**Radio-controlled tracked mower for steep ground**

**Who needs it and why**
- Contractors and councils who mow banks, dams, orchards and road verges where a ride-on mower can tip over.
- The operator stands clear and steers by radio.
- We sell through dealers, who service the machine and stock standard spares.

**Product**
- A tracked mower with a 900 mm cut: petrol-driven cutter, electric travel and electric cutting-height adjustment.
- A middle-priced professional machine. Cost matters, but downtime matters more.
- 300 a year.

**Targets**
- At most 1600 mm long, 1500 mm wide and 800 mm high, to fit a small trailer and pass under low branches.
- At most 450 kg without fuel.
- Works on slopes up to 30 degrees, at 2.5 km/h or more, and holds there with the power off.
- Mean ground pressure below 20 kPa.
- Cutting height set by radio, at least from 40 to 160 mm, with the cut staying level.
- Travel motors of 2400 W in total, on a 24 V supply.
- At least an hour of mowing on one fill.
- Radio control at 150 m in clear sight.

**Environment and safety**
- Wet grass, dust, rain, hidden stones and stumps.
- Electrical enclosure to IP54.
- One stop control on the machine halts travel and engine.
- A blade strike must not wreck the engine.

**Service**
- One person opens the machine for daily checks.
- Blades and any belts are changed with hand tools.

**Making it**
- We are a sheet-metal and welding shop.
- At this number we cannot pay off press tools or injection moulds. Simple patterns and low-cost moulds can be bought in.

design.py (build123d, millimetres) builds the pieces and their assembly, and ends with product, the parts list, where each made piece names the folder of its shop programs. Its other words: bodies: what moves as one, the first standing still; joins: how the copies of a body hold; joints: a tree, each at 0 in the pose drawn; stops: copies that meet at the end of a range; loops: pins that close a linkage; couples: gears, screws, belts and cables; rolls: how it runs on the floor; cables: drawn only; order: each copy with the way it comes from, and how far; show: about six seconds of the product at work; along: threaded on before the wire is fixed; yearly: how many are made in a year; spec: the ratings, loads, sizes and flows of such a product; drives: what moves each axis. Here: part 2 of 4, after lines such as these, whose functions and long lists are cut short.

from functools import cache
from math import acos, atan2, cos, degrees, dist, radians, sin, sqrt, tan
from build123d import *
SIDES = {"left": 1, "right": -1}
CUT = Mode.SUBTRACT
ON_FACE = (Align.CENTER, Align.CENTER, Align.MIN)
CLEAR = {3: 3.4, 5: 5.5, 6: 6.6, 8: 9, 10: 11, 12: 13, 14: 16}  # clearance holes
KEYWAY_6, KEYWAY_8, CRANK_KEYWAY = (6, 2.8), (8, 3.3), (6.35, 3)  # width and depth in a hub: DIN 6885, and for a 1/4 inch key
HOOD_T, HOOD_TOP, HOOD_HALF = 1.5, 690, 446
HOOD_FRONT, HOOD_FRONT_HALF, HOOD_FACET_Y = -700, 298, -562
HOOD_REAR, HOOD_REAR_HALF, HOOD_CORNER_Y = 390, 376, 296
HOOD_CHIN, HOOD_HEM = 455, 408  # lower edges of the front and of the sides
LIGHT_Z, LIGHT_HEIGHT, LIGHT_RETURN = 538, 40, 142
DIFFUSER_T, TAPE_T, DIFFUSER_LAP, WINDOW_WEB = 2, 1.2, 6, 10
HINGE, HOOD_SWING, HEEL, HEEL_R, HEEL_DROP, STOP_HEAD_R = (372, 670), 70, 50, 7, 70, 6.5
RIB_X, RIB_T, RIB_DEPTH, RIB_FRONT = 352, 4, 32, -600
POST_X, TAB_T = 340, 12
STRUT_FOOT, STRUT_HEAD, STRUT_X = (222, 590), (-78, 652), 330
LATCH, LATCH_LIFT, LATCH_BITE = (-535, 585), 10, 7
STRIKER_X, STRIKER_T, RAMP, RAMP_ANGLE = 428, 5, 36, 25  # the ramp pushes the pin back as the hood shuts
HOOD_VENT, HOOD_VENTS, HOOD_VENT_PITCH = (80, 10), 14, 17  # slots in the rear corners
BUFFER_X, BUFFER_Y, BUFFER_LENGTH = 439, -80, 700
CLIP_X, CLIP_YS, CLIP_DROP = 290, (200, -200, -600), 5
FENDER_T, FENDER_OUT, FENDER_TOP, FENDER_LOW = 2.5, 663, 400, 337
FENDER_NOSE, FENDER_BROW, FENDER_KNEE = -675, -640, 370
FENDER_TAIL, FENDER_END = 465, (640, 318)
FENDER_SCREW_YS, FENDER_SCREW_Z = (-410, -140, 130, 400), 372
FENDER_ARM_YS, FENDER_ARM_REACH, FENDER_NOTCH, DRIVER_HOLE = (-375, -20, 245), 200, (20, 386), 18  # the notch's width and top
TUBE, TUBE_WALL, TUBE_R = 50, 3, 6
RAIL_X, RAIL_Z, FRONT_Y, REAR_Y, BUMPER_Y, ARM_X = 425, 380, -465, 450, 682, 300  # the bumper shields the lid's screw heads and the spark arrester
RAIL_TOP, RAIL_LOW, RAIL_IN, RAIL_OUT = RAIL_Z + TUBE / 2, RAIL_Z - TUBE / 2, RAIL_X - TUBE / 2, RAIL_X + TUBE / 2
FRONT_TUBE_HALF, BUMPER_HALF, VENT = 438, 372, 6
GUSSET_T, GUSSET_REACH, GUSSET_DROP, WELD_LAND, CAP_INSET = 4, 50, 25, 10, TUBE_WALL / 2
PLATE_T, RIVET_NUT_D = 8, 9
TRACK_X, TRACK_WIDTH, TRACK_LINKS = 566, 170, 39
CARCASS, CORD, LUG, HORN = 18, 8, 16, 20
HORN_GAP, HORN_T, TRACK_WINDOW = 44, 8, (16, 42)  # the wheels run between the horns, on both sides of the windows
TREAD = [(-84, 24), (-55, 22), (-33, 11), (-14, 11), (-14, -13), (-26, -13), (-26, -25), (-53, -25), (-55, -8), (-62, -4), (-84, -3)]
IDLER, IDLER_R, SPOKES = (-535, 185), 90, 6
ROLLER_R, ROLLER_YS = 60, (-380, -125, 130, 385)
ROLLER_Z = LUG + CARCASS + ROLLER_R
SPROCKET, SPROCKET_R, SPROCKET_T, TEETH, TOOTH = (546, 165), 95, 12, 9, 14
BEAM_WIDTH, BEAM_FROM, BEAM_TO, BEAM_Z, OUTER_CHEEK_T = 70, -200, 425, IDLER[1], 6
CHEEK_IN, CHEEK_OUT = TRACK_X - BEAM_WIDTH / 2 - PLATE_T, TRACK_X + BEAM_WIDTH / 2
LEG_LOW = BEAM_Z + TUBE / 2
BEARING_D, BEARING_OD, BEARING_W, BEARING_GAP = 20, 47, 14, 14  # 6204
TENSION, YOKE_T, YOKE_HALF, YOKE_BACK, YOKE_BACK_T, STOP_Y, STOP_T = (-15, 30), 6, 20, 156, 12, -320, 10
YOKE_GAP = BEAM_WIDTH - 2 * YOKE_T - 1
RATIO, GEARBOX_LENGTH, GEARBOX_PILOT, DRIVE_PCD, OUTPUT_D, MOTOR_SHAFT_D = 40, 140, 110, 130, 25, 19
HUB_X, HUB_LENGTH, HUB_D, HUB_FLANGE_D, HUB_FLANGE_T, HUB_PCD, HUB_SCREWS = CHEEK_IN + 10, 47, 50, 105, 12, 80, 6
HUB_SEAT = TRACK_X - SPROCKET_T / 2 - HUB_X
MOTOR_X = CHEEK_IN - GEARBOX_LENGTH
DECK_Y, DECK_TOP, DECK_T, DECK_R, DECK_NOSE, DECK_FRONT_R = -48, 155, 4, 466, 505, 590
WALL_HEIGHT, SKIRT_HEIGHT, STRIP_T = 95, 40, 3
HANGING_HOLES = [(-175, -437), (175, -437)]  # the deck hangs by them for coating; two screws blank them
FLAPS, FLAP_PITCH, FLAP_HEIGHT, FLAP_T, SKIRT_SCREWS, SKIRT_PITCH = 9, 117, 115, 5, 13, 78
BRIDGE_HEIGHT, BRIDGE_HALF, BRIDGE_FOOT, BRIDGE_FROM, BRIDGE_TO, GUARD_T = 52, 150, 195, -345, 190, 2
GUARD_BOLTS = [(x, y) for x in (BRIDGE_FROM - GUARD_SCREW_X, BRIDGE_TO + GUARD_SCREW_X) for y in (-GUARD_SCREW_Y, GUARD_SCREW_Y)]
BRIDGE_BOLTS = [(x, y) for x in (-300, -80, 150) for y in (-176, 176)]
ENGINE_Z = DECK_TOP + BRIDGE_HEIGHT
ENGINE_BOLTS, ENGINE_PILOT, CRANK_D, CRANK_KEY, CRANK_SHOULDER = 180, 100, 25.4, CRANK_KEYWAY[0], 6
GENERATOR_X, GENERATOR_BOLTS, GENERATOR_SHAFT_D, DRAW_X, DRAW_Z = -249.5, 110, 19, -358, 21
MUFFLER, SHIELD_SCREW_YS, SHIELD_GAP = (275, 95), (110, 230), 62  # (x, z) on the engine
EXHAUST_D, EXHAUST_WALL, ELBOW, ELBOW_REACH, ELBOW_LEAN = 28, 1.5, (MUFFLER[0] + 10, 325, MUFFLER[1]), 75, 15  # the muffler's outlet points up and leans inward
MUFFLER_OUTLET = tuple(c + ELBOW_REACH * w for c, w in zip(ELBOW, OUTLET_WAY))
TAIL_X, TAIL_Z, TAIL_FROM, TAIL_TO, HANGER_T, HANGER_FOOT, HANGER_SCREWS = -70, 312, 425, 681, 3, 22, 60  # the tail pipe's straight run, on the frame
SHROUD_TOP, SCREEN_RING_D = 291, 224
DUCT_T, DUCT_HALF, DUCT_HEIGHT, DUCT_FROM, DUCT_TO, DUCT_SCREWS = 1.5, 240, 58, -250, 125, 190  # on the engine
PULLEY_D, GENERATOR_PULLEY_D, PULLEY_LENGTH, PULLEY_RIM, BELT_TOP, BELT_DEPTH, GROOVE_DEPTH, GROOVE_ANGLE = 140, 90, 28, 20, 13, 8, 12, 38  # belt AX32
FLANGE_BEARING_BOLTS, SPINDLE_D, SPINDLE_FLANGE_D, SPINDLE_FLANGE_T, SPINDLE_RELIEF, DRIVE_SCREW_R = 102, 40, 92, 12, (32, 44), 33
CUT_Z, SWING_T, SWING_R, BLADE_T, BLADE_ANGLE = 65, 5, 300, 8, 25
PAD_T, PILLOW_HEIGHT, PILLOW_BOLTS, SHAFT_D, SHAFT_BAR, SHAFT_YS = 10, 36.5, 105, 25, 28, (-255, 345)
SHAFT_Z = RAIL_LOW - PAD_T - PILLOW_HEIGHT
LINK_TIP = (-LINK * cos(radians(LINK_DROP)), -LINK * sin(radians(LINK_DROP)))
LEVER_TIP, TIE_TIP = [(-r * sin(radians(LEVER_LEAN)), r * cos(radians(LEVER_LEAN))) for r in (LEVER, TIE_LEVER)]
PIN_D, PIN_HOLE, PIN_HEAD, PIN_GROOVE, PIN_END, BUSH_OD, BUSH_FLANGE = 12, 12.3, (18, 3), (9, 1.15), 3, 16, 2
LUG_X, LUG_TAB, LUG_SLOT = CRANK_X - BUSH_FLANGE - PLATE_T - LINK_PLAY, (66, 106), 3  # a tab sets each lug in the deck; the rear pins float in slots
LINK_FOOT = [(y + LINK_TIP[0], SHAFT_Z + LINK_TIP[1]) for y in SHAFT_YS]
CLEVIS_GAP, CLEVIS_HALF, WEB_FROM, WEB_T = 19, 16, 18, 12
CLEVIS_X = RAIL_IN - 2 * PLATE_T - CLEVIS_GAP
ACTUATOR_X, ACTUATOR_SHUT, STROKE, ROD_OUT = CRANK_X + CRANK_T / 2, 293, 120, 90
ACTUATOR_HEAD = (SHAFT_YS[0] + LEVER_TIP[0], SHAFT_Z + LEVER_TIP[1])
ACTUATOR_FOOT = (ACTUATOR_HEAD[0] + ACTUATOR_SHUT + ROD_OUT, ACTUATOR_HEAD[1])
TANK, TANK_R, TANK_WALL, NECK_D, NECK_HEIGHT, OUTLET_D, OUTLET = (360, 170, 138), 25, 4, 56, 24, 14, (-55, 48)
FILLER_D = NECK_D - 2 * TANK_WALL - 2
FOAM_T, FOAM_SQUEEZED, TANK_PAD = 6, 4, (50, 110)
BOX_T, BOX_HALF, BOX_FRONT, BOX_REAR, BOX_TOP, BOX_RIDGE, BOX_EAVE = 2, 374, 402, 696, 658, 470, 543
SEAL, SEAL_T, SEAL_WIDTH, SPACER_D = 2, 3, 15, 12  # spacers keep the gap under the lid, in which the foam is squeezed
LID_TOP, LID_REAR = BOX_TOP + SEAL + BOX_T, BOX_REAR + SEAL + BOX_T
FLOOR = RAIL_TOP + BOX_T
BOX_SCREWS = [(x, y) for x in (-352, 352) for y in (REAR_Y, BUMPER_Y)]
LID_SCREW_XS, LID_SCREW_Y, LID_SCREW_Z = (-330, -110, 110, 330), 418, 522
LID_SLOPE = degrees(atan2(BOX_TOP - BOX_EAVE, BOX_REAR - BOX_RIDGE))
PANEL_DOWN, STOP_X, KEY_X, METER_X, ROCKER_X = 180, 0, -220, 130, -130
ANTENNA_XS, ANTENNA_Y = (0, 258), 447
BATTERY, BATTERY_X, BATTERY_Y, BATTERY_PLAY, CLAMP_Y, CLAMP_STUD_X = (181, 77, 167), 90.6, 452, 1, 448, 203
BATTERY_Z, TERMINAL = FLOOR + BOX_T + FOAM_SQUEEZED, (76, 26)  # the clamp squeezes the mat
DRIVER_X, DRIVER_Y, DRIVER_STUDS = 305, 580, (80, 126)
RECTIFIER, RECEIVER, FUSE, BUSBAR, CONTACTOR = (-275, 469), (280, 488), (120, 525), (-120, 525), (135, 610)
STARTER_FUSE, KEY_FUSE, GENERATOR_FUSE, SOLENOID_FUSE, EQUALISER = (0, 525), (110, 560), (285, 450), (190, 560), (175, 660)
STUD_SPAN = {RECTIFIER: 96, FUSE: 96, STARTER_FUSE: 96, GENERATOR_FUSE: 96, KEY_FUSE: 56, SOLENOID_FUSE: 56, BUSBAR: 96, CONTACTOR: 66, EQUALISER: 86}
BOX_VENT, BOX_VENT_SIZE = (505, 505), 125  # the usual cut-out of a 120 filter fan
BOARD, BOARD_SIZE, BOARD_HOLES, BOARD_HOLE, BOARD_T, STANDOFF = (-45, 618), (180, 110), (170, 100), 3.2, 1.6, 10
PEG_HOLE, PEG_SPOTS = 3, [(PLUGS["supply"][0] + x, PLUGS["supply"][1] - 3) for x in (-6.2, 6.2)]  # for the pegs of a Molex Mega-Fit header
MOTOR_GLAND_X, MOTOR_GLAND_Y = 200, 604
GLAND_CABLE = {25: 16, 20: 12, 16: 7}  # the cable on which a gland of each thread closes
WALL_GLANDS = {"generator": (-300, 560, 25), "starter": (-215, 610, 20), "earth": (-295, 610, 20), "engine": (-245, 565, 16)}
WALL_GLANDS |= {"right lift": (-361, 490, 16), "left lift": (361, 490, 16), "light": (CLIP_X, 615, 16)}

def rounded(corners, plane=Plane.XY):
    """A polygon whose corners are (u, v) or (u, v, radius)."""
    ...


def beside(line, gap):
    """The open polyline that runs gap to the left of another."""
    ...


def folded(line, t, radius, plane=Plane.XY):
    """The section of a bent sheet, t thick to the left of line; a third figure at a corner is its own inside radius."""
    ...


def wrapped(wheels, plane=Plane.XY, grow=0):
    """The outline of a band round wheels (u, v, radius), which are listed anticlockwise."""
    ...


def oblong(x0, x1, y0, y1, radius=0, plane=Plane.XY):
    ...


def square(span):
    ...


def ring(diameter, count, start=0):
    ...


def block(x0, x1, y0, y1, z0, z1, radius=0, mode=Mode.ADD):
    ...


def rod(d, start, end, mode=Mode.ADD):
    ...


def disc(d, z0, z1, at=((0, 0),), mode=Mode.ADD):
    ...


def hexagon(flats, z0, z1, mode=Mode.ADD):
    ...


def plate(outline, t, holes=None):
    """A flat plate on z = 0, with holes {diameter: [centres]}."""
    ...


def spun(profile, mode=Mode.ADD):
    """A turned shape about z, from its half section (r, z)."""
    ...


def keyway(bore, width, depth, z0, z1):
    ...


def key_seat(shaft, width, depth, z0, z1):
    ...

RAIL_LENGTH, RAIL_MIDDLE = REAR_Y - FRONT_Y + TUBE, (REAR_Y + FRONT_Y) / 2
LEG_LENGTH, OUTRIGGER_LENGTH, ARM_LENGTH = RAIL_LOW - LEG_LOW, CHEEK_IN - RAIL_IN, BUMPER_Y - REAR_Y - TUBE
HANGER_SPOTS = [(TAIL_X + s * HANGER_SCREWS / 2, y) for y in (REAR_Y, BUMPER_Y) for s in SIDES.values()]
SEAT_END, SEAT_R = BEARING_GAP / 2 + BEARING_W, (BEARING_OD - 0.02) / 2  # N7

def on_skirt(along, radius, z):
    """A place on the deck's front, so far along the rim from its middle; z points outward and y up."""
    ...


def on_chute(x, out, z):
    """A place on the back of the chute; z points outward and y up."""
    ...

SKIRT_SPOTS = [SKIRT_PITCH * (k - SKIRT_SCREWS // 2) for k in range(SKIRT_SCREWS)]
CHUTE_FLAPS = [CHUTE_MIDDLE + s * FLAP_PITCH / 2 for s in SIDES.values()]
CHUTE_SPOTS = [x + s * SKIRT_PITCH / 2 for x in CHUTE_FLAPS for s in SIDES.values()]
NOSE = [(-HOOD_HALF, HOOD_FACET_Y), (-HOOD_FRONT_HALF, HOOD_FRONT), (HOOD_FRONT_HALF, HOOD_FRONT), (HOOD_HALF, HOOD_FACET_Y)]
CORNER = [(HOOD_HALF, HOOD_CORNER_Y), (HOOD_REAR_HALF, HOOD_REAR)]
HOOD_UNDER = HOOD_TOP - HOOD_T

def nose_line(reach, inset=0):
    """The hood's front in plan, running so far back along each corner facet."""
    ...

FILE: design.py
def make_hood_top():
    front, rear, flat = beside(NOSE, HOOD_T)[0][1], beside(CORNER, HOOD_T)[0][1], HOOD_HALF - 2 * HOOD_T
    edge = lambda a, b: a[1] + (b[1] - a[1]) * (flat - a[0]) / (b[0] - a[0])
    half = [(HOOD_FRONT_HALF, HOOD_FRONT), (flat, edge(*NOSE[2:])), (flat, edge(*CORNER)), (HOOD_REAR_HALF, HOOD_REAR)]
    lip = POST_X - 12
    half += [(lip + 2, HOOD_REAR), (lip + 2, HOOD_REAR - 5), (lip, HOOD_REAR - 5)]
    with BuildPart() as top:
        extrude(rounded(half + [(-x, y) for x, y in half[::-1]], Plane.XY.offset(HOOD_UNDER)), HOOD_T, dir=(0, 0, 1))
        arch = [(HOOD_HALF, HOOD_HEM), (HOOD_HALF, HOOD_TOP), (-HOOD_HALF, HOOD_TOP), (-HOOD_HALF, HOOD_HEM)]
        extrude(folded(arch, HOOD_T, HOOD_T, Plane.XZ.offset(-front)), rear - front, dir=(0, 1, 0))
        extrude(folded([(HOOD_REAR, HOOD_TOP - 14), (HOOD_REAR, HOOD_TOP), (HOOD_REAR - 8, HOOD_TOP)], HOOD_T, HOOD_T, Plane.YZ), lip, both=True)
        rod(16.5, (flat, *LATCH), (HOOD_HALF, *LATCH), CUT)
    return top.part


def make_hood_nose():
    facet, low, high = dist(*NOSE[2:]), LIGHT_Z - LIGHT_HEIGHT / 2 + DIFFUSER_LAP, LIGHT_Z + LIGHT_HEIGHT / 2 - DIFFUSER_LAP
    with BuildPart() as nose:
        extrude(folded(NOSE, HOOD_T, HOOD_T, Plane.XY.offset(HOOD_CHIN)), HOOD_UNDER - HOOD_CHIN, dir=(0, 0, 1))
        for side in SIDES.values():  # each facet's lower edge falls toward the side
            way = (Vector(side * HOOD_HALF, HOOD_FACET_Y) - Vector(side * HOOD_FRONT_HALF, HOOD_FRONT)).normalized()
            face = Plane(origin=(side * HOOD_FRONT_HALF, HOOD_FRONT, 0), x_dir=way, z_dir=way.cross(Vector(0, 0, 1)))
            extrude(rounded([(8, HOOD_CHIN), (facet, HOOD_HEM), (facet, HOOD_CHIN)], face), HOOD_T, dir=face.z_dir * -side)
            extrude(oblong(WINDOW_WEB, LIGHT_RETURN - DIFFUSER_LAP, low, high, 3, face), HOOD_T, both=True, mode=CUT)
        extrude(oblong(WINDOW_WEB - HOOD_FRONT_HALF, HOOD_FRONT_HALF - WINDOW_WEB, low, high, 3, Plane.XZ.offset(-HOOD_FRONT)), HOOD_T, both=True, mode=CUT)
    return nose.part


def make_hood_corner():
    with BuildPart() as corner:
        plate(oblong(0, dist(*CORNER), HOOD_HEM, HOOD_UNDER), HOOD_T)
        with BuildSketch():
            with Locations((dist(*CORNER) / 2, (HOOD_HEM + HOOD_UNDER) / 2)), GridLocations(0, HOOD_VENT_PITCH, 1, HOOD_VENTS):
                SlotOverall(*HOOD_VENT)
        extrude(amount=HOOD_T, mode=CUT)
    return corner.part


def make_hood_rib():
    low, end = HOOD_UNDER - RIB_DEPTH, HINGE[0] + 15
    outline = [(RIB_FRONT, HOOD_UNDER), (RIB_FRONT, HOOD_UNDER - 10, 4), (RIB_FRONT + 120, low, 100), (STRUT_HEAD[0] - 90, low, 60)]
    outline += [(STRUT_HEAD[0] - 40, STRUT_HEAD[1] - 22, 40), (STRUT_HEAD[0] + 40, STRUT_HEAD[1] - 22, 40), (STRUT_HEAD[0] + 90, low, 60), (end, low, 13), (end, HOOD_UNDER, 15)]
    heel = [(*HINGE, 15), (HINGE[0] + HEEL * cos(radians(HEEL_DROP)), HINGE[1] - HEEL * sin(radians(HEEL_DROP)), HEEL_R)]
    with BuildPart() as rib:
        plate(rounded(outline) + wrapped(heel), RIB_T, {PIN_HOLE: [HINGE]})
    return rib.part


def make_strut_tab():
    with BuildPart() as tab:
        plate(oblong(-22, 22, -14, 14, 6), TAB_T, {8: [(0, 0)]})
    return tab.part


def make_light_diffuser():
    with BuildPart() as diffuser:
        extrude(folded(nose_line(LIGHT_RETURN, -DIFFUSER_T - TAPE_T), DIFFUSER_T, 2 * HOOD_T + TAPE_T), LIGHT_HEIGHT / 2, both=True)
    return diffuser.part


FENDER_LINE = [FENDER_END, (FENDER_TAIL, FENDER_TOP), (FENDER_BROW, FENDER_TOP), (FENDER_NOSE, FENDER_KNEE), (FENDER_NOSE, FENDER_LOW)]
FENDER_HALF = (FENDER_OUT - RAIL_OUT) / 2


def make_fender(side):
    t, half, (start, end) = FENDER_T, FENDER_HALF, (FENDER_BROW + 7, FENDER_TAIL - 7)
    under = beside(FENDER_LINE, t + 0.3)
    shelf = FENDER_TOP - 2 * t - 3
    cross = lambda a, b, z: (a[0] + (b[0] - a[0]) * (z - a[1]) / (b[1] - a[1]), z)
    skirt = [(under[4][0], FENDER_LOW), cross(*under[:2], FENDER_LOW), cross(*under[:2], shelf), cross(*under[2:4], shelf), (*under[3], t)]
    with BuildPart() as fender:
        extrude(folded(FENDER_LINE, t, t, Plane.YZ), half, both=True)
        for x in (-half, half - 2 * t - 1.5):  # reliefs at the ends of the side folds
            block(x, x + 2 * t + 1.5, start - t, end + t, FENDER_TOP - t, FENDER_TOP, mode=CUT)
        channel = [(half, shelf), (half, FENDER_TOP), (-half, FENDER_TOP), (-half, shelf)]
        extrude(folded(channel, t, t, Plane.XZ.offset(-start)), end - start, dir=(0, 1, 0))
        for x in (-half, half - t):
            extrude(rounded(skirt, Plane.YZ.offset(x)), t, dir=(1, 0, 0))
        for y in FENDER_SCREW_YS:
            rod(7, (0, y, FENDER_SCREW_Z), (-side * half, y, FENDER_SCREW_Z), CUT)
            rod(DRIVER_HOLE, (0, y, FENDER_SCREW_Z), (side * half, y, FENDER_SCREW_Z), CUT)
        width, top = FENDER_NOTCH
        for y in FENDER_ARM_YS:
            extrude(oblong(y - width / 2, y + width / 2, FENDER_LOW - 5, top, 3, Plane.YZ), half, dir=(-side, 0, 0), mode=CUT)
    return fender.part


def make_left_fender():
    return make_fender(1)


def make_right_fender():
    return make_fender(-1)


# ---------------------------------------------------------------- control box

DRIVER_SPOTS = [(s * DRIVER_X + x * DRIVER_STUDS[0] / 2, DRIVER_Y + y * DRIVER_STUDS[1] / 2) for s in SIDES.values() for x, y in square(2)]
CLAMP_SPOTS = [(s * CLAMP_STUD_X, CLAMP_Y) for s in SIDES.values()]
UNIT_SPOTS = [(x + s * span / 2, y) for (x, y), span in STUD_SPAN.items() for s in SIDES.values()]
BOARD_SPOTS = [(x * BOARD_HOLES[0] / 2, y * BOARD_HOLES[1] / 2) for x in (-1, 0, 1) for y in (-1, 1)]
BOX_LINE = [(BOX_FRONT, BOX_TOP), (BOX_RIDGE, BOX_TOP), (BOX_REAR, BOX_EAVE), (BOX_REAR, LID_SCREW_Z - 16)]
LID_LINE = beside(BOX_LINE, SEAL)


def on_panel(x):
    """A place on the outside of the lid's slope; y points up the slope."""
    slope = Plane(origin=(x, *LID_LINE[1]), x_dir=(-1, 0, 0), z_dir=(0, sin(radians(LID_SLOPE)), cos(radians(LID_SLOPE))))
    return slope.location * Location((0, -PANEL_DOWN, BOX_T))


def make_box_body():
    line = [(BOX_FRONT + 30, BOX_TOP), (BOX_FRONT, BOX_TOP), (BOX_FRONT, RAIL_TOP), (BOX_REAR, RAIL_TOP), (BOX_REAR, BOX_EAVE - 5)]
    with BuildPart() as body:
        extrude(folded(line, BOX_T, BOX_T, Plane.YZ), BOX_HALF, both=True)
        floor = {CLEAR[6]: BOX_SCREWS, 5: DRIVER_SPOTS + CLAMP_SPOTS + UNIT_SPOTS, 4.2: [(BOARD[0] + x, BOARD[1] + y) for x, y in BOARD_SPOTS]}
        for d, centres in {**floor, 25.4: [(s * MOTOR_GLAND_X, MOTOR_GLAND_Y) for s in SIDES.values()]}.items():
            disc(d, RAIL_TOP, FLOOR, centres, CUT)
        disc(RIVET_NUT_D, BOX_TOP - BOX_T, BOX_TOP, [(x, LID_SCREW_Y) for x in LID_SCREW_XS], CUT)
        for x in LID_SCREW_XS:
            rod(RIVET_NUT_D, (x, BOX_REAR - BOX_T, LID_SCREW_Z), (x, BOX_REAR, LID_SCREW_Z), CUT)
        for x, z, d in WALL_GLANDS.values():
            rod(d + 0.4, (x, BOX_FRONT, z), (x, BOX_FRONT + BOX_T, z), CUT)
    return body.part


def make_box_side():
    with BuildPart() as side:
        plate(rounded([(BOX_FRONT, RAIL_TOP, 4), (BOX_REAR, RAIL_TOP, 4), (*BOX_LINE[2], 3), (*BOX_LINE[1], 3), (*BOX_LINE[0], 4)]), BOX_T)
        with Locations(BOX_VENT):
            Box(BOX_VENT_SIZE, BOX_VENT_SIZE, BOX_T, align=ON_FACE, mode=CUT)
    return side.part


def make_box_lid():
    with BuildPart() as lid:
        extrude(folded(LID_LINE, BOX_T, BOX_T, Plane.YZ), BOX_HALF + BOX_T, both=True)
        disc(7, BOX_TOP, LID_TOP, [(x, LID_SCREW_Y) for x in LID_SCREW_XS], CUT)
        disc(12.4, BOX_TOP, LID_TOP, [(x, ANTENNA_Y) for x in ANTENNA_XS], CUT)
        for x in LID_SCREW_XS:
            rod(7, (x, BOX_REAR, LID_SCREW_Z), (x, LID_REAR, LID_SCREW_Z), CUT)
        with Locations(on_panel(STOP_X), on_panel(KEY_X)):
            Cylinder(11.2, 3 * BOX_T, mode=CUT)  # IEC 60947 22 mm panel holes
        for x, size in ((METER_X, (45.2, 22.4)), (ROCKER_X, (19.2, 12.9))):
            with Locations(on_panel(x)):
                Box(*size, 3 * BOX_T, mode=CUT)
    return lid.part


def make_battery_clamp():
    half, top, foot = BATTERY_X + BATTERY[0] / 2 + BATTERY_PLAY, BATTERY_Z + BATTERY[2] - FLOOR, CLAMP_STUD_X + 11
    with BuildPart() as clamp:
        extrude(folded([(-foot, 0), (-half, 0), (-half, top), (half, top), (half, 0), (foot, 0)], BOX_T, BOX_T, Plane.XZ), 12.5, both=True)
        disc(6, 0, BOX_T, [(x, 0) for x, _ in CLAMP_SPOTS], CUT)
    return clamp.part


def make_battery_tray():
    half = BATTERY[1] / 2 + BATTERY_PLAY + BOX_T
    with BuildPart() as tray:
        extrude(folded([(-half, 30), (-half, 0), (half, 0), (half, 30)], BOX_T, BOX_T, Plane.YZ), BATTERY[0] - 4, both=True)
    return tray.part


def make_battery_mat():
    with BuildPart() as mat:
        plate(oblong(5 - BATTERY[0], BATTERY[0] - 5, 2 - BATTERY[1] / 2, BATTERY[1] / 2 - 2, 5), FOAM_T)
    return mat.part


LINK_SPOTS = [(s * (BATTERY_X - TERMINAL[0]), 0) for s in SIDES.values()]


def make_battery_link():
    with BuildPart() as link:
        plate(wrapped([(*p, 9) for p in LINK_SPOTS]), 2, {6: LINK_SPOTS})
    return link.part


def make_control_board():
    with BuildPart() as board:
        plate(oblong(-BOARD_SIZE[0] / 2, BOARD_SIZE[0] / 2, -BOARD_SIZE[1] / 2, BOARD_SIZE[1] / 2), BOARD_T, {BOARD_HOLE: BOARD_SPOTS, PEG_HOLE: PEG_SPOTS})
    return board.part


# ---------------------------------------------------------------- bought units

TRACK_WHEELS = [(*SPROCKET, SPROCKET_R), (*IDLER, IDLER_R), (ROLLER_YS[0], ROLLER_Z, ROLLER_R), (ROLLER_YS[-1], ROLLER_Z, ROLLER_R)]


def track_stations(shift):
    """A plane on the track's cord line at each link, z outward; at shift 0 one lies straight behind the sprocket."""
    cord = wrapped(TRACK_WHEELS, Plane.YZ, CORD).wire()
    first = cord.param_at_point((0, SPROCKET[0] + SPROCKET_R + CORD, SPROCKET[1]))
    for k in range(TRACK_LINKS):
        u = (first + (k + shift) / TRACK_LINKS) % 1
        spot, out = cord.position_at(u), cord.tangent_at(u).cross(Vector(1, 0, 0))
        yield Plane(origin=spot, x_dir=(1, 0, 0), z_dir=out * (1 if out.dot(spot - Vector(0, 0, BEAM_Z)) > 0 else -1))


@cache
def make_track():
    with BuildPart() as link:
        for turn in (1, -1):
            extrude(rounded([(turn * a, turn * b) for a, b in TREAD], Plane.XY.offset(CARCASS - CORD - 6)), LUG + 6, dir=(0, 0, 1), taper=14)
            horn = rounded([(-14, 4 - CORD), (14, 4 - CORD), (6, -CORD - HORN), (-6, -CORD - HORN)], Plane.YZ.offset(turn * (HORN_GAP + HORN_T) / 2))
            extrude(horn, HORN_T / 2, both=True)
    with BuildPart() as track:
        extrude(wrapped(TRACK_WHEELS, Plane.YZ, CARCASS), TRACK_WIDTH / 2, both=True)
        extrude(wrapped(TRACK_WHEELS, Plane.YZ), TRACK_WIDTH / 2, both=True, mode=CUT)
        with Locations(*track_stations(0)):
            Box(*TRACK_WINDOW, 2 * CARCASS, mode=CUT)
        with Locations(*track_stations(0.5)):
            add(link.part)
        split(bisect_by=Plane.XY)
    return track.part


def make_gearbox_case():
    with BuildPart() as case:
        block(-60, 60, -60, 60, -20, 0, 18)
        disc(GEARBOX_PILOT, 0, 4)
        disc(114, 25 - GEARBOX_LENGTH, -20)
        block(-60, 60, -60, 60, -GEARBOX_LENGTH, 25 - GEARBOX_LENGTH, 18)
        for z0, z1 in ((-18, 0), (-GEARBOX_LENGTH, 20 - GEARBOX_LENGTH)):
            disc(8, z0, z1, ring(DRIVE_PCD, 4, 45), CUT)
        disc(35.1, -45, 4, mode=CUT)
        disc(90, -85, -45, mode=CUT)
        disc(40.1, -GEARBOX_LENGTH, -85, mode=CUT)
        disc(95, -GEARBOX_LENGTH, 5 - GEARBOX_LENGTH, mode=CUT)
    return case.part


OUTPUT_SHOULDER = HUB_X - CHEEK_IN
OUTPUT_END = OUTPUT_SHOULDER + HUB_LENGTH - 2


def make_gearbox_output():
    with BuildPart() as output:
        disc(88, -84.9, -45.1)
        disc(35, -45.1, OUTPUT_SHOULDER)
        disc(OUTPUT_D, OUTPUT_SHOULDER, OUTPUT_END)
        disc(21, -85, -60, mode=CUT)
        disc(10, OUTPUT_END - 24, OUTPUT_END, mode=CUT)
        key_seat(OUTPUT_D, 8, 4, OUTPUT_SHOULDER + 4, OUTPUT_SHOULDER + 40)
    return output.part


def make_gearbox_sun():
    with BuildPart() as sun:
        disc(40, 8 - GEARBOX_LENGTH, -85.5)
        disc(20, -85.5, -61)
        disc(MOTOR_SHAFT_D, -GEARBOX_LENGTH, 42 - GEARBOX_LENGTH, mode=CUT)
        keyway(MOTOR_SHAFT_D, *KEYWAY_6, -GEARBOX_LENGTH, 42 - GEARBOX_LENGTH)
    return sun.part


MOTOR_LEAD = (68, -150)  # the outlet of the terminal box, (x, z) on the motor


def make_motor_stator():
    with BuildPart() as stator:
        block(-60, 60, -60, 60, -10, 0, 18)
        disc(95, 0, 3)
        disc(104, -185, -10)
        with PolarLocations(0, 4):
            for v in (-18, -6, 6, 18):
                block(45, 57, v - 1.5, v + 1.5, -120, -22)
        disc(96, -235, -185)  # spring-applied brake
        fillet(stator.edges().sort_by(Axis.Z)[0], 8)
        block(40, MOTOR_LEAD[0], -24, 24, MOTOR_LEAD[1] - 24, MOTOR_LEAD[1] + 24)
        disc(CLEAR[8], -10, 0, ring(DRIVE_PCD, 4, 45), CUT)
        disc(20.1, -225, 3, mode=CUT)
        disc(57, -150, -35, mode=CUT)
        disc(71, -210, -198, mode=CUT)
    return stator.part


def make_motor_rotor():
    with BuildPart() as rotor:
        disc(20, -222, 4)
        disc(25, 4, 8)
        disc(56, -149.9, -35.1)
        disc(70, -209.5, -198.5)
        disc(MOTOR_SHAFT_D, 8, 40)
        key_seat(MOTOR_SHAFT_D, 6, 3.5, 12, 37)
    return rotor.part


ENGINE_DECK, CARBURETTOR, STARTER = 215, (-105, 255, 110), (-138, -70, 60)


def make_engine_block():
    with BuildPart() as engine:
        disc(250, 0, 45)
        disc(32, 0, 34, square(ENGINE_BOLTS))
        disc(ENGINE_PILOT, -3, 0)
        block(-120, 120, -130, 135, 45, 190, 85)
        disc(300, 190, ENGINE_DECK)
        block(-52, 52, 120, 245, 55, 165, 10)
        for y in range(146, 236, 12):  # cooling fins
            block(-75, 75, y, y + 4, 38, 182)
        block(-70, 70, 238, 285, 42, 180, 8)
        extrude(oblong(-55, 55, 58, 165, 22, Plane.XZ.offset(-285)), 20, dir=(0, 1, 0), taper=12)
        rod(18, (35, 262, 175), (35, 262, 205))  # spark plug
        rod(44, (-70, *CARBURETTOR[1:]), (-140, *CARBURETTOR[1:]))
        disc(48, CARBURETTOR[2] - 50, CARBURETTOR[2] + 45, [CARBURETTOR[:2]])
        disc(66, STARTER[2], 195, [STARTER[:2]])
        rod(68, (100, -50, 85), (185, -50, 85))  # oil filter
        rod(22, (110, 50, 70), (165, 50, 195))  # dipstick
        disc(10, 0, 24, square(ENGINE_BOLTS), CUT)
        disc(35.1, -3, ENGINE_DECK, mode=CUT)
        disc(151, 70, 150, mode=CUT)
    return engine.part


def make_engine_shroud():
    with BuildPart() as shroud:
        extrude(wrapped([(0, 0, 182), (-10, 195, 105)], Plane.XY.offset(ENGINE_DECK)), SHROUD_TOP - ENGINE_DECK, dir=(0, 0, 1))
        fillet(shroud.edges().group_by(Axis.Z)[-1], 28)
        disc(SCREEN_RING_D, 280, 300)
        block(-165, -60, 170, 295, CARBURETTOR[2] + 45, 275, 24, Mode.ADD)  # air filter
        block(-76, 0, 160, 300, 100, ENGINE_DECK, mode=CUT)
        disc(270, ENGINE_DECK, 275, mode=CUT)
        disc(190, 275, 300, mode=CUT)
        disc(6, SHROUD_TOP - 12, SHROUD_TOP, square(DUCT_SCREWS), CUT)  # threaded inserts
    return shroud.part


MUFFLER_FROM, MUFFLER_TO = 70, 270

def make_muffler():
    x, z = MUFFLER
    with BuildPart() as muffler:
        rod(100, (x, MUFFLER_FROM, z), (x, MUFFLER_TO, z))
        fillet(muffler.edges().filter_by(GeomType.CIRCLE), 10)
        rod(32, (70, 252, z), (x - 30, 252, z))
        block(70, 76, 238, 270, z - 32, z + 32)
        with BuildLine() as elbow:
            FilletPolyline((ELBOW[0], MUFFLER_TO - 5, z), ELBOW, MUFFLER_OUTLET, radius=EXHAUST_D)
        with BuildSketch(Plane(origin=elbow.line @ 0, z_dir=elbow.line % 0)):
            Circle(EXHAUST_D / 2)
            Circle(EXHAUST_D / 2 - EXHAUST_WALL, mode=CUT)
        sweep(path=elbow.line)
        disc(16, z + 40, z + SHIELD_GAP - 1, [(x, y) for y in SHIELD_SCREW_YS])
        disc(6, z + SHIELD_GAP - 13, z + SHIELD_GAP, [(x, y) for y in SHIELD_SCREW_YS], CUT)
    return muffler.part


def make_spark_arrester():
    with BuildPart() as arrester:
        disc(EXHAUST_D + 5, -16, 0)
        disc(44, 0, 22)
        fillet(arrester.edges().sort_by(Axis.Z)[-1], 4)
        disc(EXHAUST_D, -16, 0, mode=CUT)
        disc(EXHAUST_D - 2 * EXHAUST_WALL, 0, 3, mode=CUT)
        disc(40, 3, 20, mode=CUT)
        disc(7, 20, 22, [(0, 0), *ring(25, 8)], CUT)  # the screen behind these holes is left off
    return arrester.part


CRANK_END, CRANK_BOLT_D, CRANK_BOLT = -80, 11.11, 88.9  # 7/16-20 UNF x 3 1/2 inch


def make_crankshaft():
    with BuildPart() as crankshaft:
        disc(CRANK_D, CRANK_END, -CRANK_SHOULDER)
        disc(35, -CRANK_SHOULDER, 305)
        disc(150, 70.1, 149.9)
        disc(250, ENGINE_DECK + 5, 265)  # flywheel and fan
        spun([(0, 303), (102, 303), (102, 307), (80, 320), (0, 323)])  # grass screen
        with PolarLocations(0, 18):
            block(34, 90, -3, 3, 302, 324, mode=CUT)
        disc(CRANK_BOLT_D, CRANK_END, CRANK_END + 34, mode=CUT)
        key_seat(CRANK_D, CRANK_KEY, 3.6, CRANK_END + 4, CRANK_END + 68)
    return crankshaft.part


GENERATOR_END, GENERATOR_FLANGE, GENERATOR_LEAD = -CRANK_SHOULDER - PULLEY_LENGTH + 2, 14, (0, 92, 115)


def make_generator_stator():
    with BuildPart() as stator:
        block(-70, 70, -70, 70, 0, GENERATOR_FLANGE, 14)
        disc(130, GENERATOR_FLANGE, 155)
        fillet(stator.edges().sort_by(Axis.Z)[-1], 12)
        with PolarLocations(0, 20):
            block(60, 73, -1.5, 1.5, 38, 135)
        block(-80, -55, -12, 12, 0, DRAW_Z + 10)
        block(-22, 22, 55, GENERATOR_LEAD[1], 95, 135)
        rod(8, (-80, 0, DRAW_Z), (-54, 0, DRAW_Z), CUT)
        disc(CLEAR[8], 0, GENERATOR_FLANGE, square(GENERATOR_BOLTS), CUT)
        disc(25.1, 0, 145, mode=CUT)
        disc(71, 40, 125, mode=CUT)
    return stator.part


def make_generator_rotor():
    with BuildPart() as rotor:
        disc(GENERATOR_SHAFT_D, GENERATOR_END, -CRANK_SHOULDER)
        disc(25, -CRANK_SHOULDER, 143)
        disc(70, 40.1, 124.9)
        disc(8, GENERATOR_END, GENERATOR_END + 20, mode=CUT)
        key_seat(GENERATOR_SHAFT_D, 6, 3.5, GENERATOR_END + 3, GENERATOR_END + 23)
    return rotor.part


def make_belt():
    wheels, inner = [(0, 0, PULLEY_D / 2), (GENERATOR_X, 0, GENERATOR_PULLEY_D / 2)], BELT_TOP / 2 - BELT_DEPTH * tan(radians(GROOVE_ANGLE / 2))
    r = PULLEY_D / 2
    with BuildPart() as belt:
        sweep(rounded([(r, -BELT_TOP / 2), (r, BELT_TOP / 2), (r - BELT_DEPTH, inner), (r - BELT_DEPTH, -inner)], Plane.XZ), wrapped(wheels).wire())
    return belt.part


def make_pillow_housing():
    with BuildPart() as housing:  # UCP205
        disc(69, -13, 13)
        extrude(rounded([(-32, 12), (32, 12), (40, 24), (-40, 24)]), 10, both=True)
        block(-70, 70, PILLOW_HEIGHT - 15, PILLOW_HEIGHT, -19, 19)
        for x in (-PILLOW_BOLTS / 2, PILLOW_BOLTS / 2):
            rod(12, (x, 0, 0), (x, PILLOW_HEIGHT, 0), CUT)
        disc(34.1, -19, 19, mode=CUT)
        disc(42.1, -6.05, 6.05, mode=CUT)
    return housing.part


INSERT_SCREW_Z, SPINDLE_SCREW_Z = 17, 44


def make_pillow_insert():
    with BuildPart() as insert:
        disc(34, -14, 22)
        disc(42, -6, 6)
        disc(SHAFT_D, -14, 22, mode=CUT)
        rod(6, (0, 0, INSERT_SCREW_Z), (0, -17, INSERT_SCREW_Z), CUT)
    return insert.part


def make_flange_housing():
    with BuildPart() as housing:  # UCF208
        block(-65, 65, -65, 65, 0, 15, 14)
        disc(98, 15, 36)
        disc(CLEAR[14], 0, 15, square(FLANGE_BEARING_BOLTS), CUT)
        disc(53.1, 0, 36, mode=CUT)
        disc(64.1, 13.95, 28.05, mode=CUT)
    return housing.part


def make_flange_insert():
    with BuildPart() as insert:
        disc(53, 2, 51)
        disc(64, 14, 28)
        disc(SPINDLE_D, 2, 51, mode=CUT)
        rod(8, (0, 0, SPINDLE_SCREW_Z), (0, -27, SPINDLE_SCREW_Z), CUT)
    return insert.part


ACTUATOR_LEAD = (0, 48, 19)


def make_actuator_case():
    with BuildPart() as case:
        extrude(wrapped([(0, 0, 13), (0, 22, 13)], Plane.YZ), 8.8, both=True)
        block(-23, 23, -23, 74, 19, 58, 20)
        disc(40, 58, 248)
        disc(46, 58, 165, [(0, 48)])
        rod(PIN_D + 0.1, (-9, 0, 0), (9, 0, 0), CUT)
        disc(32.2, 70, 90 + STROKE, mode=CUT)
        disc(24.1, 90, 248, mode=CUT)
    return case.part


def make_actuator_rod():
    with BuildPart() as ram:
        disc(32, 70, 90)
        disc(24, 90, ACTUATOR_SHUT - 38)
        extrude(wrapped([(0, ACTUATOR_SHUT - 30, 12), (0, ACTUATOR_SHUT, 12)], Plane.YZ), 13, both=True)
        block(-5.5, 5.5, -13, 13, ACTUATOR_SHUT - 29, ACTUATOR_SHUT + 13, mode=CUT)
        rod(PIN_D + 0.1, (-13, 0, ACTUATOR_SHUT), (13, 0, ACTUATOR_SHUT), CUT)
    return ram.part


def opened(spot):
    """Where a spot (y, z) of the hood lies when it is fully open."""
    (y, z), a = (spot[0] - HINGE[0], spot[1] - HINGE[1]), radians(HOOD_SWING)
    return HINGE[0] + y * cos(a) + z * sin(a), HINGE[1] - y * sin(a) + z * cos(a)


STRUT_SHUT, STRUT_OPEN = dist(STRUT_FOOT, STRUT_HEAD), dist(STRUT_FOOT, opened(STRUT_HEAD))
STRUT_STROKE, STRUT_PISTON = STRUT_OPEN - STRUT_SHUT, 45


def make_strut_tube():
    with BuildPart() as cylinder:
        rod(18, (-9, 0, 0), (9, 0, 0))
        disc(10, 0, 24)
        disc(18, 24, STRUT_PISTON + STRUT_STROKE + 35)
        rod(10.1, (-9, 0, 0), (9, 0, 0), CUT)
        disc(15.1, 32, STRUT_PISTON + STRUT_STROKE, mode=CUT)
        disc(8.1, STRUT_PISTON, STRUT_SHUT, mode=CUT)
    return cylinder.part


def make_strut_rod():
    with BuildPart() as piston:
        disc(15, STRUT_PISTON - 8, STRUT_PISTON)
        disc(8, STRUT_PISTON, STRUT_SHUT)
        rod(18, (-9, 0, STRUT_SHUT), (9, 0, STRUT_SHUT))
        rod(10.1, (-9, 0, STRUT_SHUT), (9, 0, STRUT_SHUT), CUT)
    return piston.part


def make_plunger_body():
    with BuildPart() as body:
        disc(16, -15, 0)
        hexagon(19, 0, 7)
        disc(8.1, -15, 7, mode=CUT)
        disc(11.1, -12, -12 + LATCH_LIFT + 3, mode=CUT)
    return body.part


def make_plunger_pin():
    with BuildPart() as plunger:
        disc(8, STRIKER_X - LATCH_BITE - HOOD_HALF, 7)
        fillet(plunger.edges().sort_by(Axis.Z)[0], 2)
        disc(11, -12, -9)
        spun([(0, 7), (7, 7), (5, 20), (9, 27), (9, 33, 3), (0, 33)])
    return plunger.part


def make_hood_buffer():
    with BuildPart() as buffer:
        block(-10, 10, -BUFFER_LENGTH / 2, BUFFER_LENGTH / 2, 0, HOOD_HEM - RAIL_TOP)
    return buffer.part


def make_cable_clip():
    with BuildPart() as clip:
        block(-12, 12, -12, 12, 0, 1, 2)
        block(-5.5, 5.5, -6, 6, 1, 2 * CLIP_DROP)
        rod(GLAND_CABLE[16] + 0.2, (0, -6, CLIP_DROP), (0, 6, CLIP_DROP), CUT)
    return clip.part


def make_diffuser_tape():
    """It lets the acrylic grow and shrink on the steel."""
    with BuildPart() as tape:
        extrude(folded(nose_line(LIGHT_RETURN, -TAPE_T), TAPE_T, 2 * HOOD_T), LIGHT_HEIGHT / 2, both=True)
        extrude(folded(nose_line(LIGHT_RETURN - DIFFUSER_LAP, -2 * TAPE_T), 3 * TAPE_T, HOOD_T), LIGHT_HEIGHT / 2 - DIFFUSER_LAP, both=True, mode=CUT)
    return tape.part


def make_led_strip():
    with BuildPart() as strip:
        extrude(folded(nose_line(LIGHT_RETURN, HOOD_T), 4, 6), LIGHT_HEIGHT / 2, both=True)
    return strip.part


def make_filler_neck():
    with BuildPart() as neck:
        disc(NECK_D + 20, 0, 4)
        disc(NECK_D, 4, NECK_HEIGHT)
        disc(FILLER_D, 0, NECK_HEIGHT, mode=CUT)
    return neck.part


def make_tank_cap():
    with BuildPart() as cap:
        disc(68, -16, 5)
        with PolarLocations(36, 12):
            disc(8, -16, 5, mode=CUT)
        disc(NECK_D, -16, 0, mode=CUT)
    return cap.part


def make_fuel_tap():
    with BuildPart() as tap:
        spun([(0, -9), (OUTLET_D / 2, -9), (OUTLET_D / 2 + 1.2, -TANK_WALL - 0.5), (OUTLET_D / 2 + 0.4, -TANK_WALL), (OUTLET_D / 2 + 0.4, 0), (0, 0)])
        disc(22, 0, 4)
        disc(14, 4, 26)
        disc(7, 26, 42)
        block(-2, 2, 5, 22, 8, 24)
        disc(4, -10, 42, mode=CUT)
    return tap.part


def make_tube_plug():
    inside = TUBE / 2 - TUBE_WALL
    with BuildPart() as plug:
        block(-TUBE / 2, TUBE / 2, -TUBE / 2, TUBE / 2, 0, 4, TUBE_R)
        block(-inside, inside, -inside, inside, -14, 0, TUBE_R - TUBE_WALL)
        block(2 - inside, inside - 2, 2 - inside, inside - 2, -14, 0, 2, CUT)
    return plug.part


POLES = [(s * TERMINAL[0], TERMINAL[1]) for s in SIDES.values()]


def make_battery():
    length, width, height = BATTERY
    with BuildPart() as battery:
        block(-length / 2, length / 2, -width / 2, width / 2, 0, height, 4)
        chamfer(battery.edges().group_by(Axis.Z)[-1], 2)
        disc(14, height, height + 4, POLES)
        disc(5, height - 7, height + 4, POLES, CUT)
    return battery.part


def footed(length, width, span):
    """The foot of a unit that stands on two M5 studs."""
    block(-length / 2, length / 2, -width / 2, width / 2, 0, 4, 5)
    disc(CLEAR[5], 0, 4, [(-span / 2, 0), (span / 2, 0)], CUT)


DRIVER_HEIGHT = 46


def make_motor_driver():
    with BuildPart() as driver:
        block(-50, 50, -70, 70, 0, 4, 4)
        block(-50, 50, -53, 53, 4, DRIVER_HEIGHT)
        for x in range(-42, 43, 12):
            block(x - 3.5, x + 3.5, -53, 53, DRIVER_HEIGHT - 10, DRIVER_HEIGHT, mode=CUT)
        block(-60, 60, -45, 45, 10, 30)  # terminal strips
        disc(CLEAR[5], 0, 4, [(x * DRIVER_STUDS[0] / 2, y * DRIVER_STUDS[1] / 2) for x, y in square(2)], CUT)
    return driver.part


RECTIFIER_HEIGHT = 90


def make_rectifier():
    with BuildPart() as rectifier:
        footed(112, 72, STUD_SPAN[RECTIFIER])
        block(-38, 38, -36, 36, 4, RECTIFIER_HEIGHT)
        for y in range(-31, 32, 7):  # its fins lie along the fan's stream
            block(-38, 38, y - 2.5, y + 2.5, 22, RECTIFIER_HEIGHT, mode=CUT)
        block(-38, -14, 6, 30, 22, RECTIFIER_HEIGHT)  # the generator's terminals
    return rectifier.part


def make_equaliser():
    with BuildPart() as equaliser:
        footed(100, 40, STUD_SPAN[EQUALISER])
        block(-34, 34, -20, 20, 4, 27, 3)
    return equaliser.part


def filter_unit(depth):
    """A louvred housing that snaps into a square cut-out; its mat and impeller are left off."""
    half = BOX_VENT_SIZE / 2
    with BuildPart() as housing:
        block(-75, 75, -75, 75, 0, depth, 6)
        block(0.2 - half, half - 0.2, 0.2 - half, half - 0.2, -8, 0)
        for s in SIDES.values():
            extrude(rounded([(s * (half - 1), -8), (s * (half + 0.6), -BOX_T), (s * (half - 1), -BOX_T)], Plane.XZ), 10, both=True)
        block(2 - half, half - 2, 2 - half, half - 2, -8, depth - 3, mode=CUT)
        with Locations((0, 0, depth)), GridLocations(0, 13, 1, 9):
            Box(BOX_VENT_SIZE - 10, 9, 8, mode=CUT)
    return housing.part


def make_filter_fan():
    return filter_unit(45)


def make_exit_filter():
    return filter_unit(20)


def make_fuse():
    with BuildPart() as fuse:
        footed(112, 30, STUD_SPAN[FUSE])
        block(-38, 38, -15, 15, 4, 20)
        block(-14, 14, -10, 10, 20, 32)
        disc(8, 20, 36, [(-28, 0), (28, 0)])
    return fuse.part


def make_key_fuse():
    with BuildPart() as holder:
        footed(70, 22, STUD_SPAN[KEY_FUSE])
        block(-20, 20, -9, 9, 4, 16)
        block(-10, 10, -3, 3, 16, 26)
    return holder.part


def make_busbar():
    with BuildPart() as busbar:
        footed(112, 30, STUD_SPAN[BUSBAR])
        block(-38, 38, -12, 12, 4, 20)
        disc(6, 20, 36, [(x, 0) for x in (-30, -15, 0, 15, 30)])
    return busbar.part


def make_contactor():
    with BuildPart() as contactor:
        footed(82, 30, STUD_SPAN[CONTACTOR])
        disc(46, 4, 58)
        disc(8, 58, 72, [(0, -12), (0, 12)])
    return contactor.part


def make_receiver():
    with BuildPart() as receiver:
        block(-24, 24, -16, 16, 0, 14, 3)
    return receiver.part


def make_standoff():
    with BuildPart() as standoff:  # blind, so that no water comes up through the floor; its head and groove, clinched into the sheet, are left off
        disc(4.2, 0, STANDOFF)
        disc(3, STANDOFF - 6, STANDOFF, mode=CUT)
    return standoff.part


def make_lid_seal():
    half = BOX_HALF + BOX_T
    with BuildPart() as seal:
        extrude(folded(beside(BOX_LINE, SEAL - SEAL_T), SEAL_T, 0.5, Plane.YZ), half, both=True)
        block(SEAL_WIDTH - half, half - SEAL_WIDTH, LID_SCREW_Y + 12, LID_REAR, LID_SCREW_Z + 12, LID_TOP, mode=CUT)
        for x in LID_SCREW_XS:
            rod(SPACER_D, (x, LID_SCREW_Y, BOX_TOP - SEAL_T), (x, LID_SCREW_Y, LID_TOP), CUT)
            rod(SPACER_D, (x, BOX_REAR - SEAL_T, LID_SCREW_Z), (x, LID_REAR, LID_SCREW_Z), CUT)
    return seal.part


def make_antenna():
    with BuildPart() as antenna:
        extrude(oblong(-36, 36, -19, 19, 6), 30, dir=(0, 0, 1), taper=8)
        fillet(antenna.edges().group_by(Axis.Z)[-1], 1)
        disc(12, -12, 0)
    return antenna.part


PANEL_DEPTH = 42


def make_stop_button():
    with BuildPart() as button:
        disc(30, 0, 8)
        disc(22, -16, 18)
        disc(19.5, -PANEL_DEPTH, -16)
        spun([(0, 18), (20, 18), (20, 26, 4), (0, 30)])
    return button.part


def make_key_switch():
    with BuildPart() as switch:
        disc(29, 0, 6)
        disc(22, -16, 12)
        disc(19.5, -PANEL_DEPTH, -16)
        block(-1.5, 1.5, -10, 10, 12, 28, 1)
    return switch.part


def make_hour_meter():
    with BuildPart() as meter:
        block(-26, 26, -15, 15, 0, 3, 2)
        block(-22.5, 22.5, -11.1, 11.1, -34, 0)
        block(-18, 18, -7, 7, 2.5, 3, mode=CUT)
    return meter.part


def make_rocker():
    with BuildPart() as rocker:
        block(-10.5, 10.5, -7.5, 7.5, 0, 2)
        block(-9.5, 9.5, -6.35, 6.35, -11, 0)
        block(-3.9, 3.9, -2.4, 2.4, -17, -11)
        extrude(rounded([(-8, 2), (8.3, 2), (8.3, 5)], Plane.XZ), 5, both=True)
    return rocker.part


# ---------------------------------------------------------------- standard parts

FLATS = {5: 8, 6: 10, 8: 13, 10: 16, 11.11: 16, 12: 18, 16: 24}


@cache
def bolt(d, length):
    with BuildPart() as part:
        hexagon(FLATS[d], 0, {6: 4, 8: 5.3, 10: 6.4, 11.11: 7, 12: 7.5}[d])
        disc(d, -length, 0)
    return part.part


@cache
def cap_screw(d, length):
    with BuildPart() as part:
        disc({6: 10, 8: 13}[d], 0, d)
        disc(d, -length, 0)
        hexagon(0.75 * d, 0.45 * d, d, CUT)
    return part.part


@cache
def button_screw(d, length):
    head, height = {3: (5.6, 2.4), 5: (9.5, 2.75), 6: (10.5, 3.3)}[d]
    with BuildPart() as part:
        spun([(0, -length), (d / 2, -length), (d / 2, 0), (head / 2, 0), (head / 2, height / 4), (head / 4, height), (0, height)])
    return part.part


@cache
def shoulder_screw(shoulder, grip, d, length, head, height):
    with BuildPart() as part:
        hexagon(head, 0, height)
        disc(shoulder, -grip, 0)
        disc(d, -grip - length, -grip)
    return part.part


@cache
def nut(d, height, collar=0, flats=None):
    flats = flats or FLATS[d]
    with BuildPart() as part:
        hexagon(flats, 0, height)
        if collar:
            disc(0.92 * flats, height, height + collar)
        disc(d, 0, height + collar, mode=CUT)
    return part.part


@cache
def sleeve(bore, outside, length, flange=None):
    with BuildPart() as part:
        disc(outside, 0, length)
        if flange:
            disc(flange[0], -flange[1], 0)
        disc(bore, -length - 5, length, mode=CUT)
    return part.part


@cache
def rivet_nut():
    with BuildPart() as part:  # the bulge that grips behind the wall is left off
        disc(RIVET_NUT_D, -20, 0)
        disc(6, -17, 0, mode=CUT)
    return part.part


@cache
def peg(d, z0, z1):
    with BuildPart() as part:
        disc(d, z0, z1)
    return part.part


@cache
def open_ring(bore, outside, t, gap):
    with BuildPart() as part:
        disc(outside, 0, t)
        disc(bore, 0, t, mode=CUT)
        block(0, outside, -gap / 2, gap / 2, 0, t, mode=CUT)
    return part.part


@cache
def key(width, height, length):
    with BuildPart() as part:
        extrude(wrapped([(0, width / 2, width / 2), (0, length - width / 2, width / 2)], Plane.YZ), height, dir=(1, 0, 0))
    return part.part


@cache
def gland(d):
    with BuildPart() as part:  # the sealing ring under its hexagon is left off
        disc(d, -10, 0)
        hexagon(d + 4, 0, 5)
        spun([(0, 5), (d / 2 + 2, 5), (d / 2 + 2, 25, 5), (0, 25)])
        disc(GLAND_CABLE[d] + 0.2, -10, 25, mode=CUT)
    return part.part


# ---------------------------------------------------------------- places

BOTH = tuple(SIDES.values())
UPSIDE_DOWN = Rotation(180, 0, 0)


def upright(x, y=0, z=0, turn=1):
    """For a side plate: its x runs to the rear (or to the front), its y up."""
    return Plane(origin=(x, y, z), x_dir=(0, turn, 0), z_dir=(turn, 0, 0)).location


def paired(x, t, y=0, z=0, turn=1):
    """A left and a right side plate, whose inner faces lie x from the middle."""
    return [upright(s * x + (s - turn) * t / 2, y, z, turn) for s in BOTH]


def outward(side, x, y, z, way=1):
    """A round piece on a cross axis, x from the middle, its z pointing outward (or inward)."""
    return Plane(origin=(side * x, y, z), x_dir=(0, 1, 0), z_dir=(side * way, 0, 0)).location


def lengthwise(x, y, z, way=1):
    return Plane(origin=(x, y, z), x_dir=(1, 0, 0), z_dir=(0, way, 0)).location


def aimed(x, start, end):
    return Plane(origin=(x, *start), x_dir=(1, 0, 0), z_dir=(0, end[0] - start[0], end[1] - start[1])).location


def in_wall(size):
    return [lengthwise(x, BOX_FRONT, z, -1) for x, z, d in WALL_GLANDS.values() if d == size]


def crosswise(x, y, z):
    return Location((x, y, z), (0, 0, 90))


WHEELS = [(s, y, z) for s in BOTH for y, z in [IDLER, *[(y, ROLLER_Z) for y in ROLLER_YS]]]
ROLLERS = [w for w in WHEELS if w[2] == ROLLER_Z]
LINK_PINS = [(s, y + u, SHAFT_Z + v) for u, v in (LINK_TIP, TIE_TIP) for y in SHAFT_YS for s in BOTH]
PILLOWS = [(s, y) for y in SHAFT_YS for s in BOTH]
DECK, ENGINE = Location((0, DECK_Y, DECK_TOP)), Location((0, DECK_Y, ENGINE_Z))
UNDER_DECK, GENERATOR = DECK * Location((0, 0, -DECK_T)), ENGINE * Location((GENERATOR_X, 0, 0))
DUCT, TAIL = ENGINE * Location((0, 0, SHROUD_TOP)), Location((TAIL_X, TAIL_FROM, TAIL_Z))
ON_SKIRT = [DECK * on_skirt(s, DECK_FRONT_R, -SKIRT_HEIGHT / 2).location for s in SKIRT_SPOTS]
ON_CHUTE = [DECK * on_chute(x, 0, -SKIRT_HEIGHT / 2).location for x in CHUTE_SPOTS]
CUTTER = Location((0, DECK_Y, 0), (0, 0, BLADE_ANGLE))
GEARBOXES = [outward(s, CHEEK_IN, *SPROCKET) for s in BOTH]
MOTORS = [outward(s, MOTOR_X, *SPROCKET) for s in BOTH]
HUBS = [outward(s, HUB_X, *SPROCKET) for s in BOTH]
ACTUATORS = [aimed(s * ACTUATOR_X, ACTUATOR_FOOT, ACTUATOR_HEAD) for s in BOTH]
STRUTS = [aimed(s * STRUT_X, STRUT_HEAD, STRUT_FOOT) for s in BOTH]  # rod down: the oil wets the seal and brakes the end of the stroke
BOARD_Z = RAIL_TOP + STANDOFF
facing = lambda a, b, side: Plane(origin=(side * a[0], a[1], 0), x_dir=(side * (b[0] - a[0]), b[1] - a[1], 0), z_dir=(b[1] - a[1], side * (a[0] - b[0]), 0)).location

at = {
    "Leg": [Location((s * RAIL_X, y, LEG_LOW + LEG_LENGTH / 2), (90, 0, 0)) for y in (FRONT_Y, REAR_Y) for s in BOTH],
    "Outrigger": [crosswise(s * (RAIL_IN + OUTRIGGER_LENGTH / 2), FRONT_Y, BEAM_Z) for s in BOTH],
    "Fender arm": [Plane(origin=(s * RAIL_OUT, y + s * PLATE_T / 2, 0), x_dir=(s, 0, 0), z_dir=(0, -s, 0)).location for s in BOTH for y in FENDER_ARM_YS],
    "Pipe hanger": [Location((TAIL_X, REAR_Y, RAIL_LOW)), Location((TAIL_X, BUMPER_Y, RAIL_LOW), (0, 0, 180))],
    "Hanger nut": [Location((*p, RAIL_LOW)) * UPSIDE_DOWN for p in HANGER_SPOTS],
    "Hanger screw": [Location((*p, RAIL_LOW - HANGER_T)) * UPSIDE_DOWN for p in HANGER_SPOTS],
    "Box arm": [Location((s * ARM_X, (REAR_Y + BUMPER_Y) / 2, RAIL_Z)) for s in BOTH],
    "Track beam": [Location((s * TRACK_X, (BEAM_FROM + BEAM_TO) / 2, BEAM_Z)) for s in BOTH],
    "Inner cheek": paired(CHEEK_IN, PLATE_T),
    "Outer cheek": paired(CHEEK_OUT, OUTER_CHEEK_T),
    "Tension stop": [lengthwise(s * TRACK_X, STOP_Y, BEAM_Z) for s in BOTH],
    "Bearing pad": [Location((s * RAIL_X, y, RAIL_LOW - PAD_T)) for s, y in PILLOWS],
    "Actuator lug": paired(RAIL_IN - PLATE_T, PLATE_T, *ACTUATOR_FOOT),
    "Clevis cheek": paired(CLEVIS_X, PLATE_T, *ACTUATOR_FOOT),
    "Clevis web": [lengthwise(s * (CLEVIS_X + PLATE_T) + (s - 1) * CLEVIS_GAP / 2, ACTUATOR_FOOT[0] + WEB_FROM, ACTUATOR_FOOT[1]) for s in BOTH],
    "Hood post": paired(POST_X, PLATE_T),
    "Corner gusset": [Plane(origin=(0, FRONT_Y - TUBE / 2 + (s - 1) * GUSSET_T / 2, 0), x_dir=(s, 0, 0), z_dir=(0, -s, 0)).location for s in BOTH],
    "Tube cap": paired(FRONT_TUBE_HALF, TUBE_WALL, FRONT_Y, RAIL_Z + TUBE),
    "Tube plug": [
        *[lengthwise(s * RAIL_X, RAIL_MIDDLE + RAIL_LENGTH / 2, RAIL_Z) for s in BOTH],
        *[outward(s, BUMPER_HALF, BUMPER_Y, RAIL_Z) for s in BOTH],
        *[outward(s, RAIL_IN, FRONT_Y, BEAM_Z, -1) for s in BOTH],
    ],
    "Track": [Location((s * TRACK_X, 0, 0)) for s in BOTH],
    "Idler": [outward(s, TRACK_X, *IDLER) for s in BOTH],
    "Roller": [outward(s, TRACK_X, y, z) for s, y, z in ROLLERS],
    "Axle": [outward(s, TRACK_X, y, z) for s, y, z in WHEELS],
    "Wheel bearing": [outward(s, TRACK_X + x, y, z) for s, y, z in WHEELS for x in (-SEAT_END, BEARING_GAP / 2)],
    "Circlip": [outward(s, TRACK_X + SEAT_END, y, z) for s, y, z in WHEELS],
    "Roller screw": [outward(s, x, y, z, way) for s, y, z in ROLLERS for x, way in ((CHEEK_IN, -1), (CHEEK_OUT + OUTER_CHEEK_T, 1))],
    "Idler washer": [outward(s, x, *IDLER, way) for s in BOTH for x, way in ((CHEEK_IN, -1), (CHEEK_OUT + OUTER_CHEEK_T, 1))],
    "Yoke arm": [upright(s * TRACK_X + x, *IDLER) for s in BOTH for x in (-YOKE_GAP / 2 - YOKE_T, YOKE_GAP / 2)],
    "Yoke back": [lengthwise(s * TRACK_X, IDLER[0] + YOKE_BACK, BEAM_Z, -1) for s in BOTH],
    "Tension screw": [lengthwise(s * TRACK_X, STOP_Y + STOP_T + 0.2, BEAM_Z) for s in BOTH],
    "Thrust nut": [lengthwise(s * TRACK_X, STOP_Y, BEAM_Z, -1) for s in BOTH],
    "Gearbox screw": [p * Location((u, v, PLATE_T)) for p in GEARBOXES for u, v in ring(DRIVE_PCD, 4, 45)],
    "Motor screw": [p * Location((u, v, -10)) * UPSIDE_DOWN for p in MOTORS for u, v in ring(DRIVE_PCD, 4, 45)],
    "Sprocket screw": [p * Location((u, v, HUB_SEAT + SPROCKET_T)) for p in HUBS for u, v in ring(HUB_PCD, HUB_SCREWS)],
    "Deck lug": paired(LUG_X, PLATE_T, *LINK_FOOT[0]),
    "Rear lug": paired(LUG_X, PLATE_T, *LINK_FOOT[1], -1),
    "Skirt flap": [DECK * p.location for p in (*[on_skirt(FLAP_PITCH * (k - FLAPS // 2), DECK_FRONT_R - 1, 0) for k in range(FLAPS)], *[on_chute(x, -1, 0) for x in CHUTE_FLAPS])],
    "Skirt screw": [*[p * Location((0, 0, FLAP_T + STRIP_T)) for p in ON_SKIRT], *[p * Location((0, 0, FLAP_T - 1 + STRIP_T)) for p in ON_CHUTE]],
    "Skirt nut": [p * Location((0, 0, -DECK_T)) * UPSIDE_DOWN for p in ON_SKIRT + ON_CHUTE],
    "Deck screw": [DECK * Location(p) for p in HANGING_HOLES],
    "Deck nut": [UNDER_DECK * Location(p) * UPSIDE_DOWN for p in HANGING_HOLES],
    "Bearing nut": [DECK * Location(p) for p in square(FLANGE_BEARING_BOLTS)],
    "Bearing washer": [UNDER_DECK * Location((*p, -15)) * UPSIDE_DOWN for p in square(FLANGE_BEARING_BOLTS)],
    "Belt guard": [DECK * Location((BRIDGE_FROM, 0, 0), (0, 0, 180)), DECK * Location((BRIDGE_TO, 0, 0))],
    "Guard screw": [DECK * Location((*p, GUARD_T)) for p in GUARD_BOLTS],
    "Guard nut": [UNDER_DECK * Location(p) * UPSIDE_DOWN for p in GUARD_BOLTS],
    "Bridge bolt": [DECK * Location((*p, DECK_T)) for p in BRIDGE_BOLTS],
    "Bridge nut": [UNDER_DECK * Location(p) * UPSIDE_DOWN for p in BRIDGE_BOLTS],
    "Engine screw": [ENGINE * Location((*p, -DECK_T)) * UPSIDE_DOWN for p in square(ENGINE_BOLTS)],
    "Generator washer": [GENERATOR * Location((*p, GENERATOR_FLANGE)) for p in square(GENERATOR_BOLTS)],
    "Nut bar": [GENERATOR * Location((0, s * GENERATOR_BOLTS / 2, -DECK_T - PLATE_T)) for s in BOTH],
    "Duct screw": [DUCT * Location((*p, DUCT_T)) for p in square(DUCT_SCREWS)],
    "Shield screw": [ENGINE * Location((MUFFLER[0], y, MUFFLER[1] + SHIELD_GAP)) for y in SHIELD_SCREW_YS],
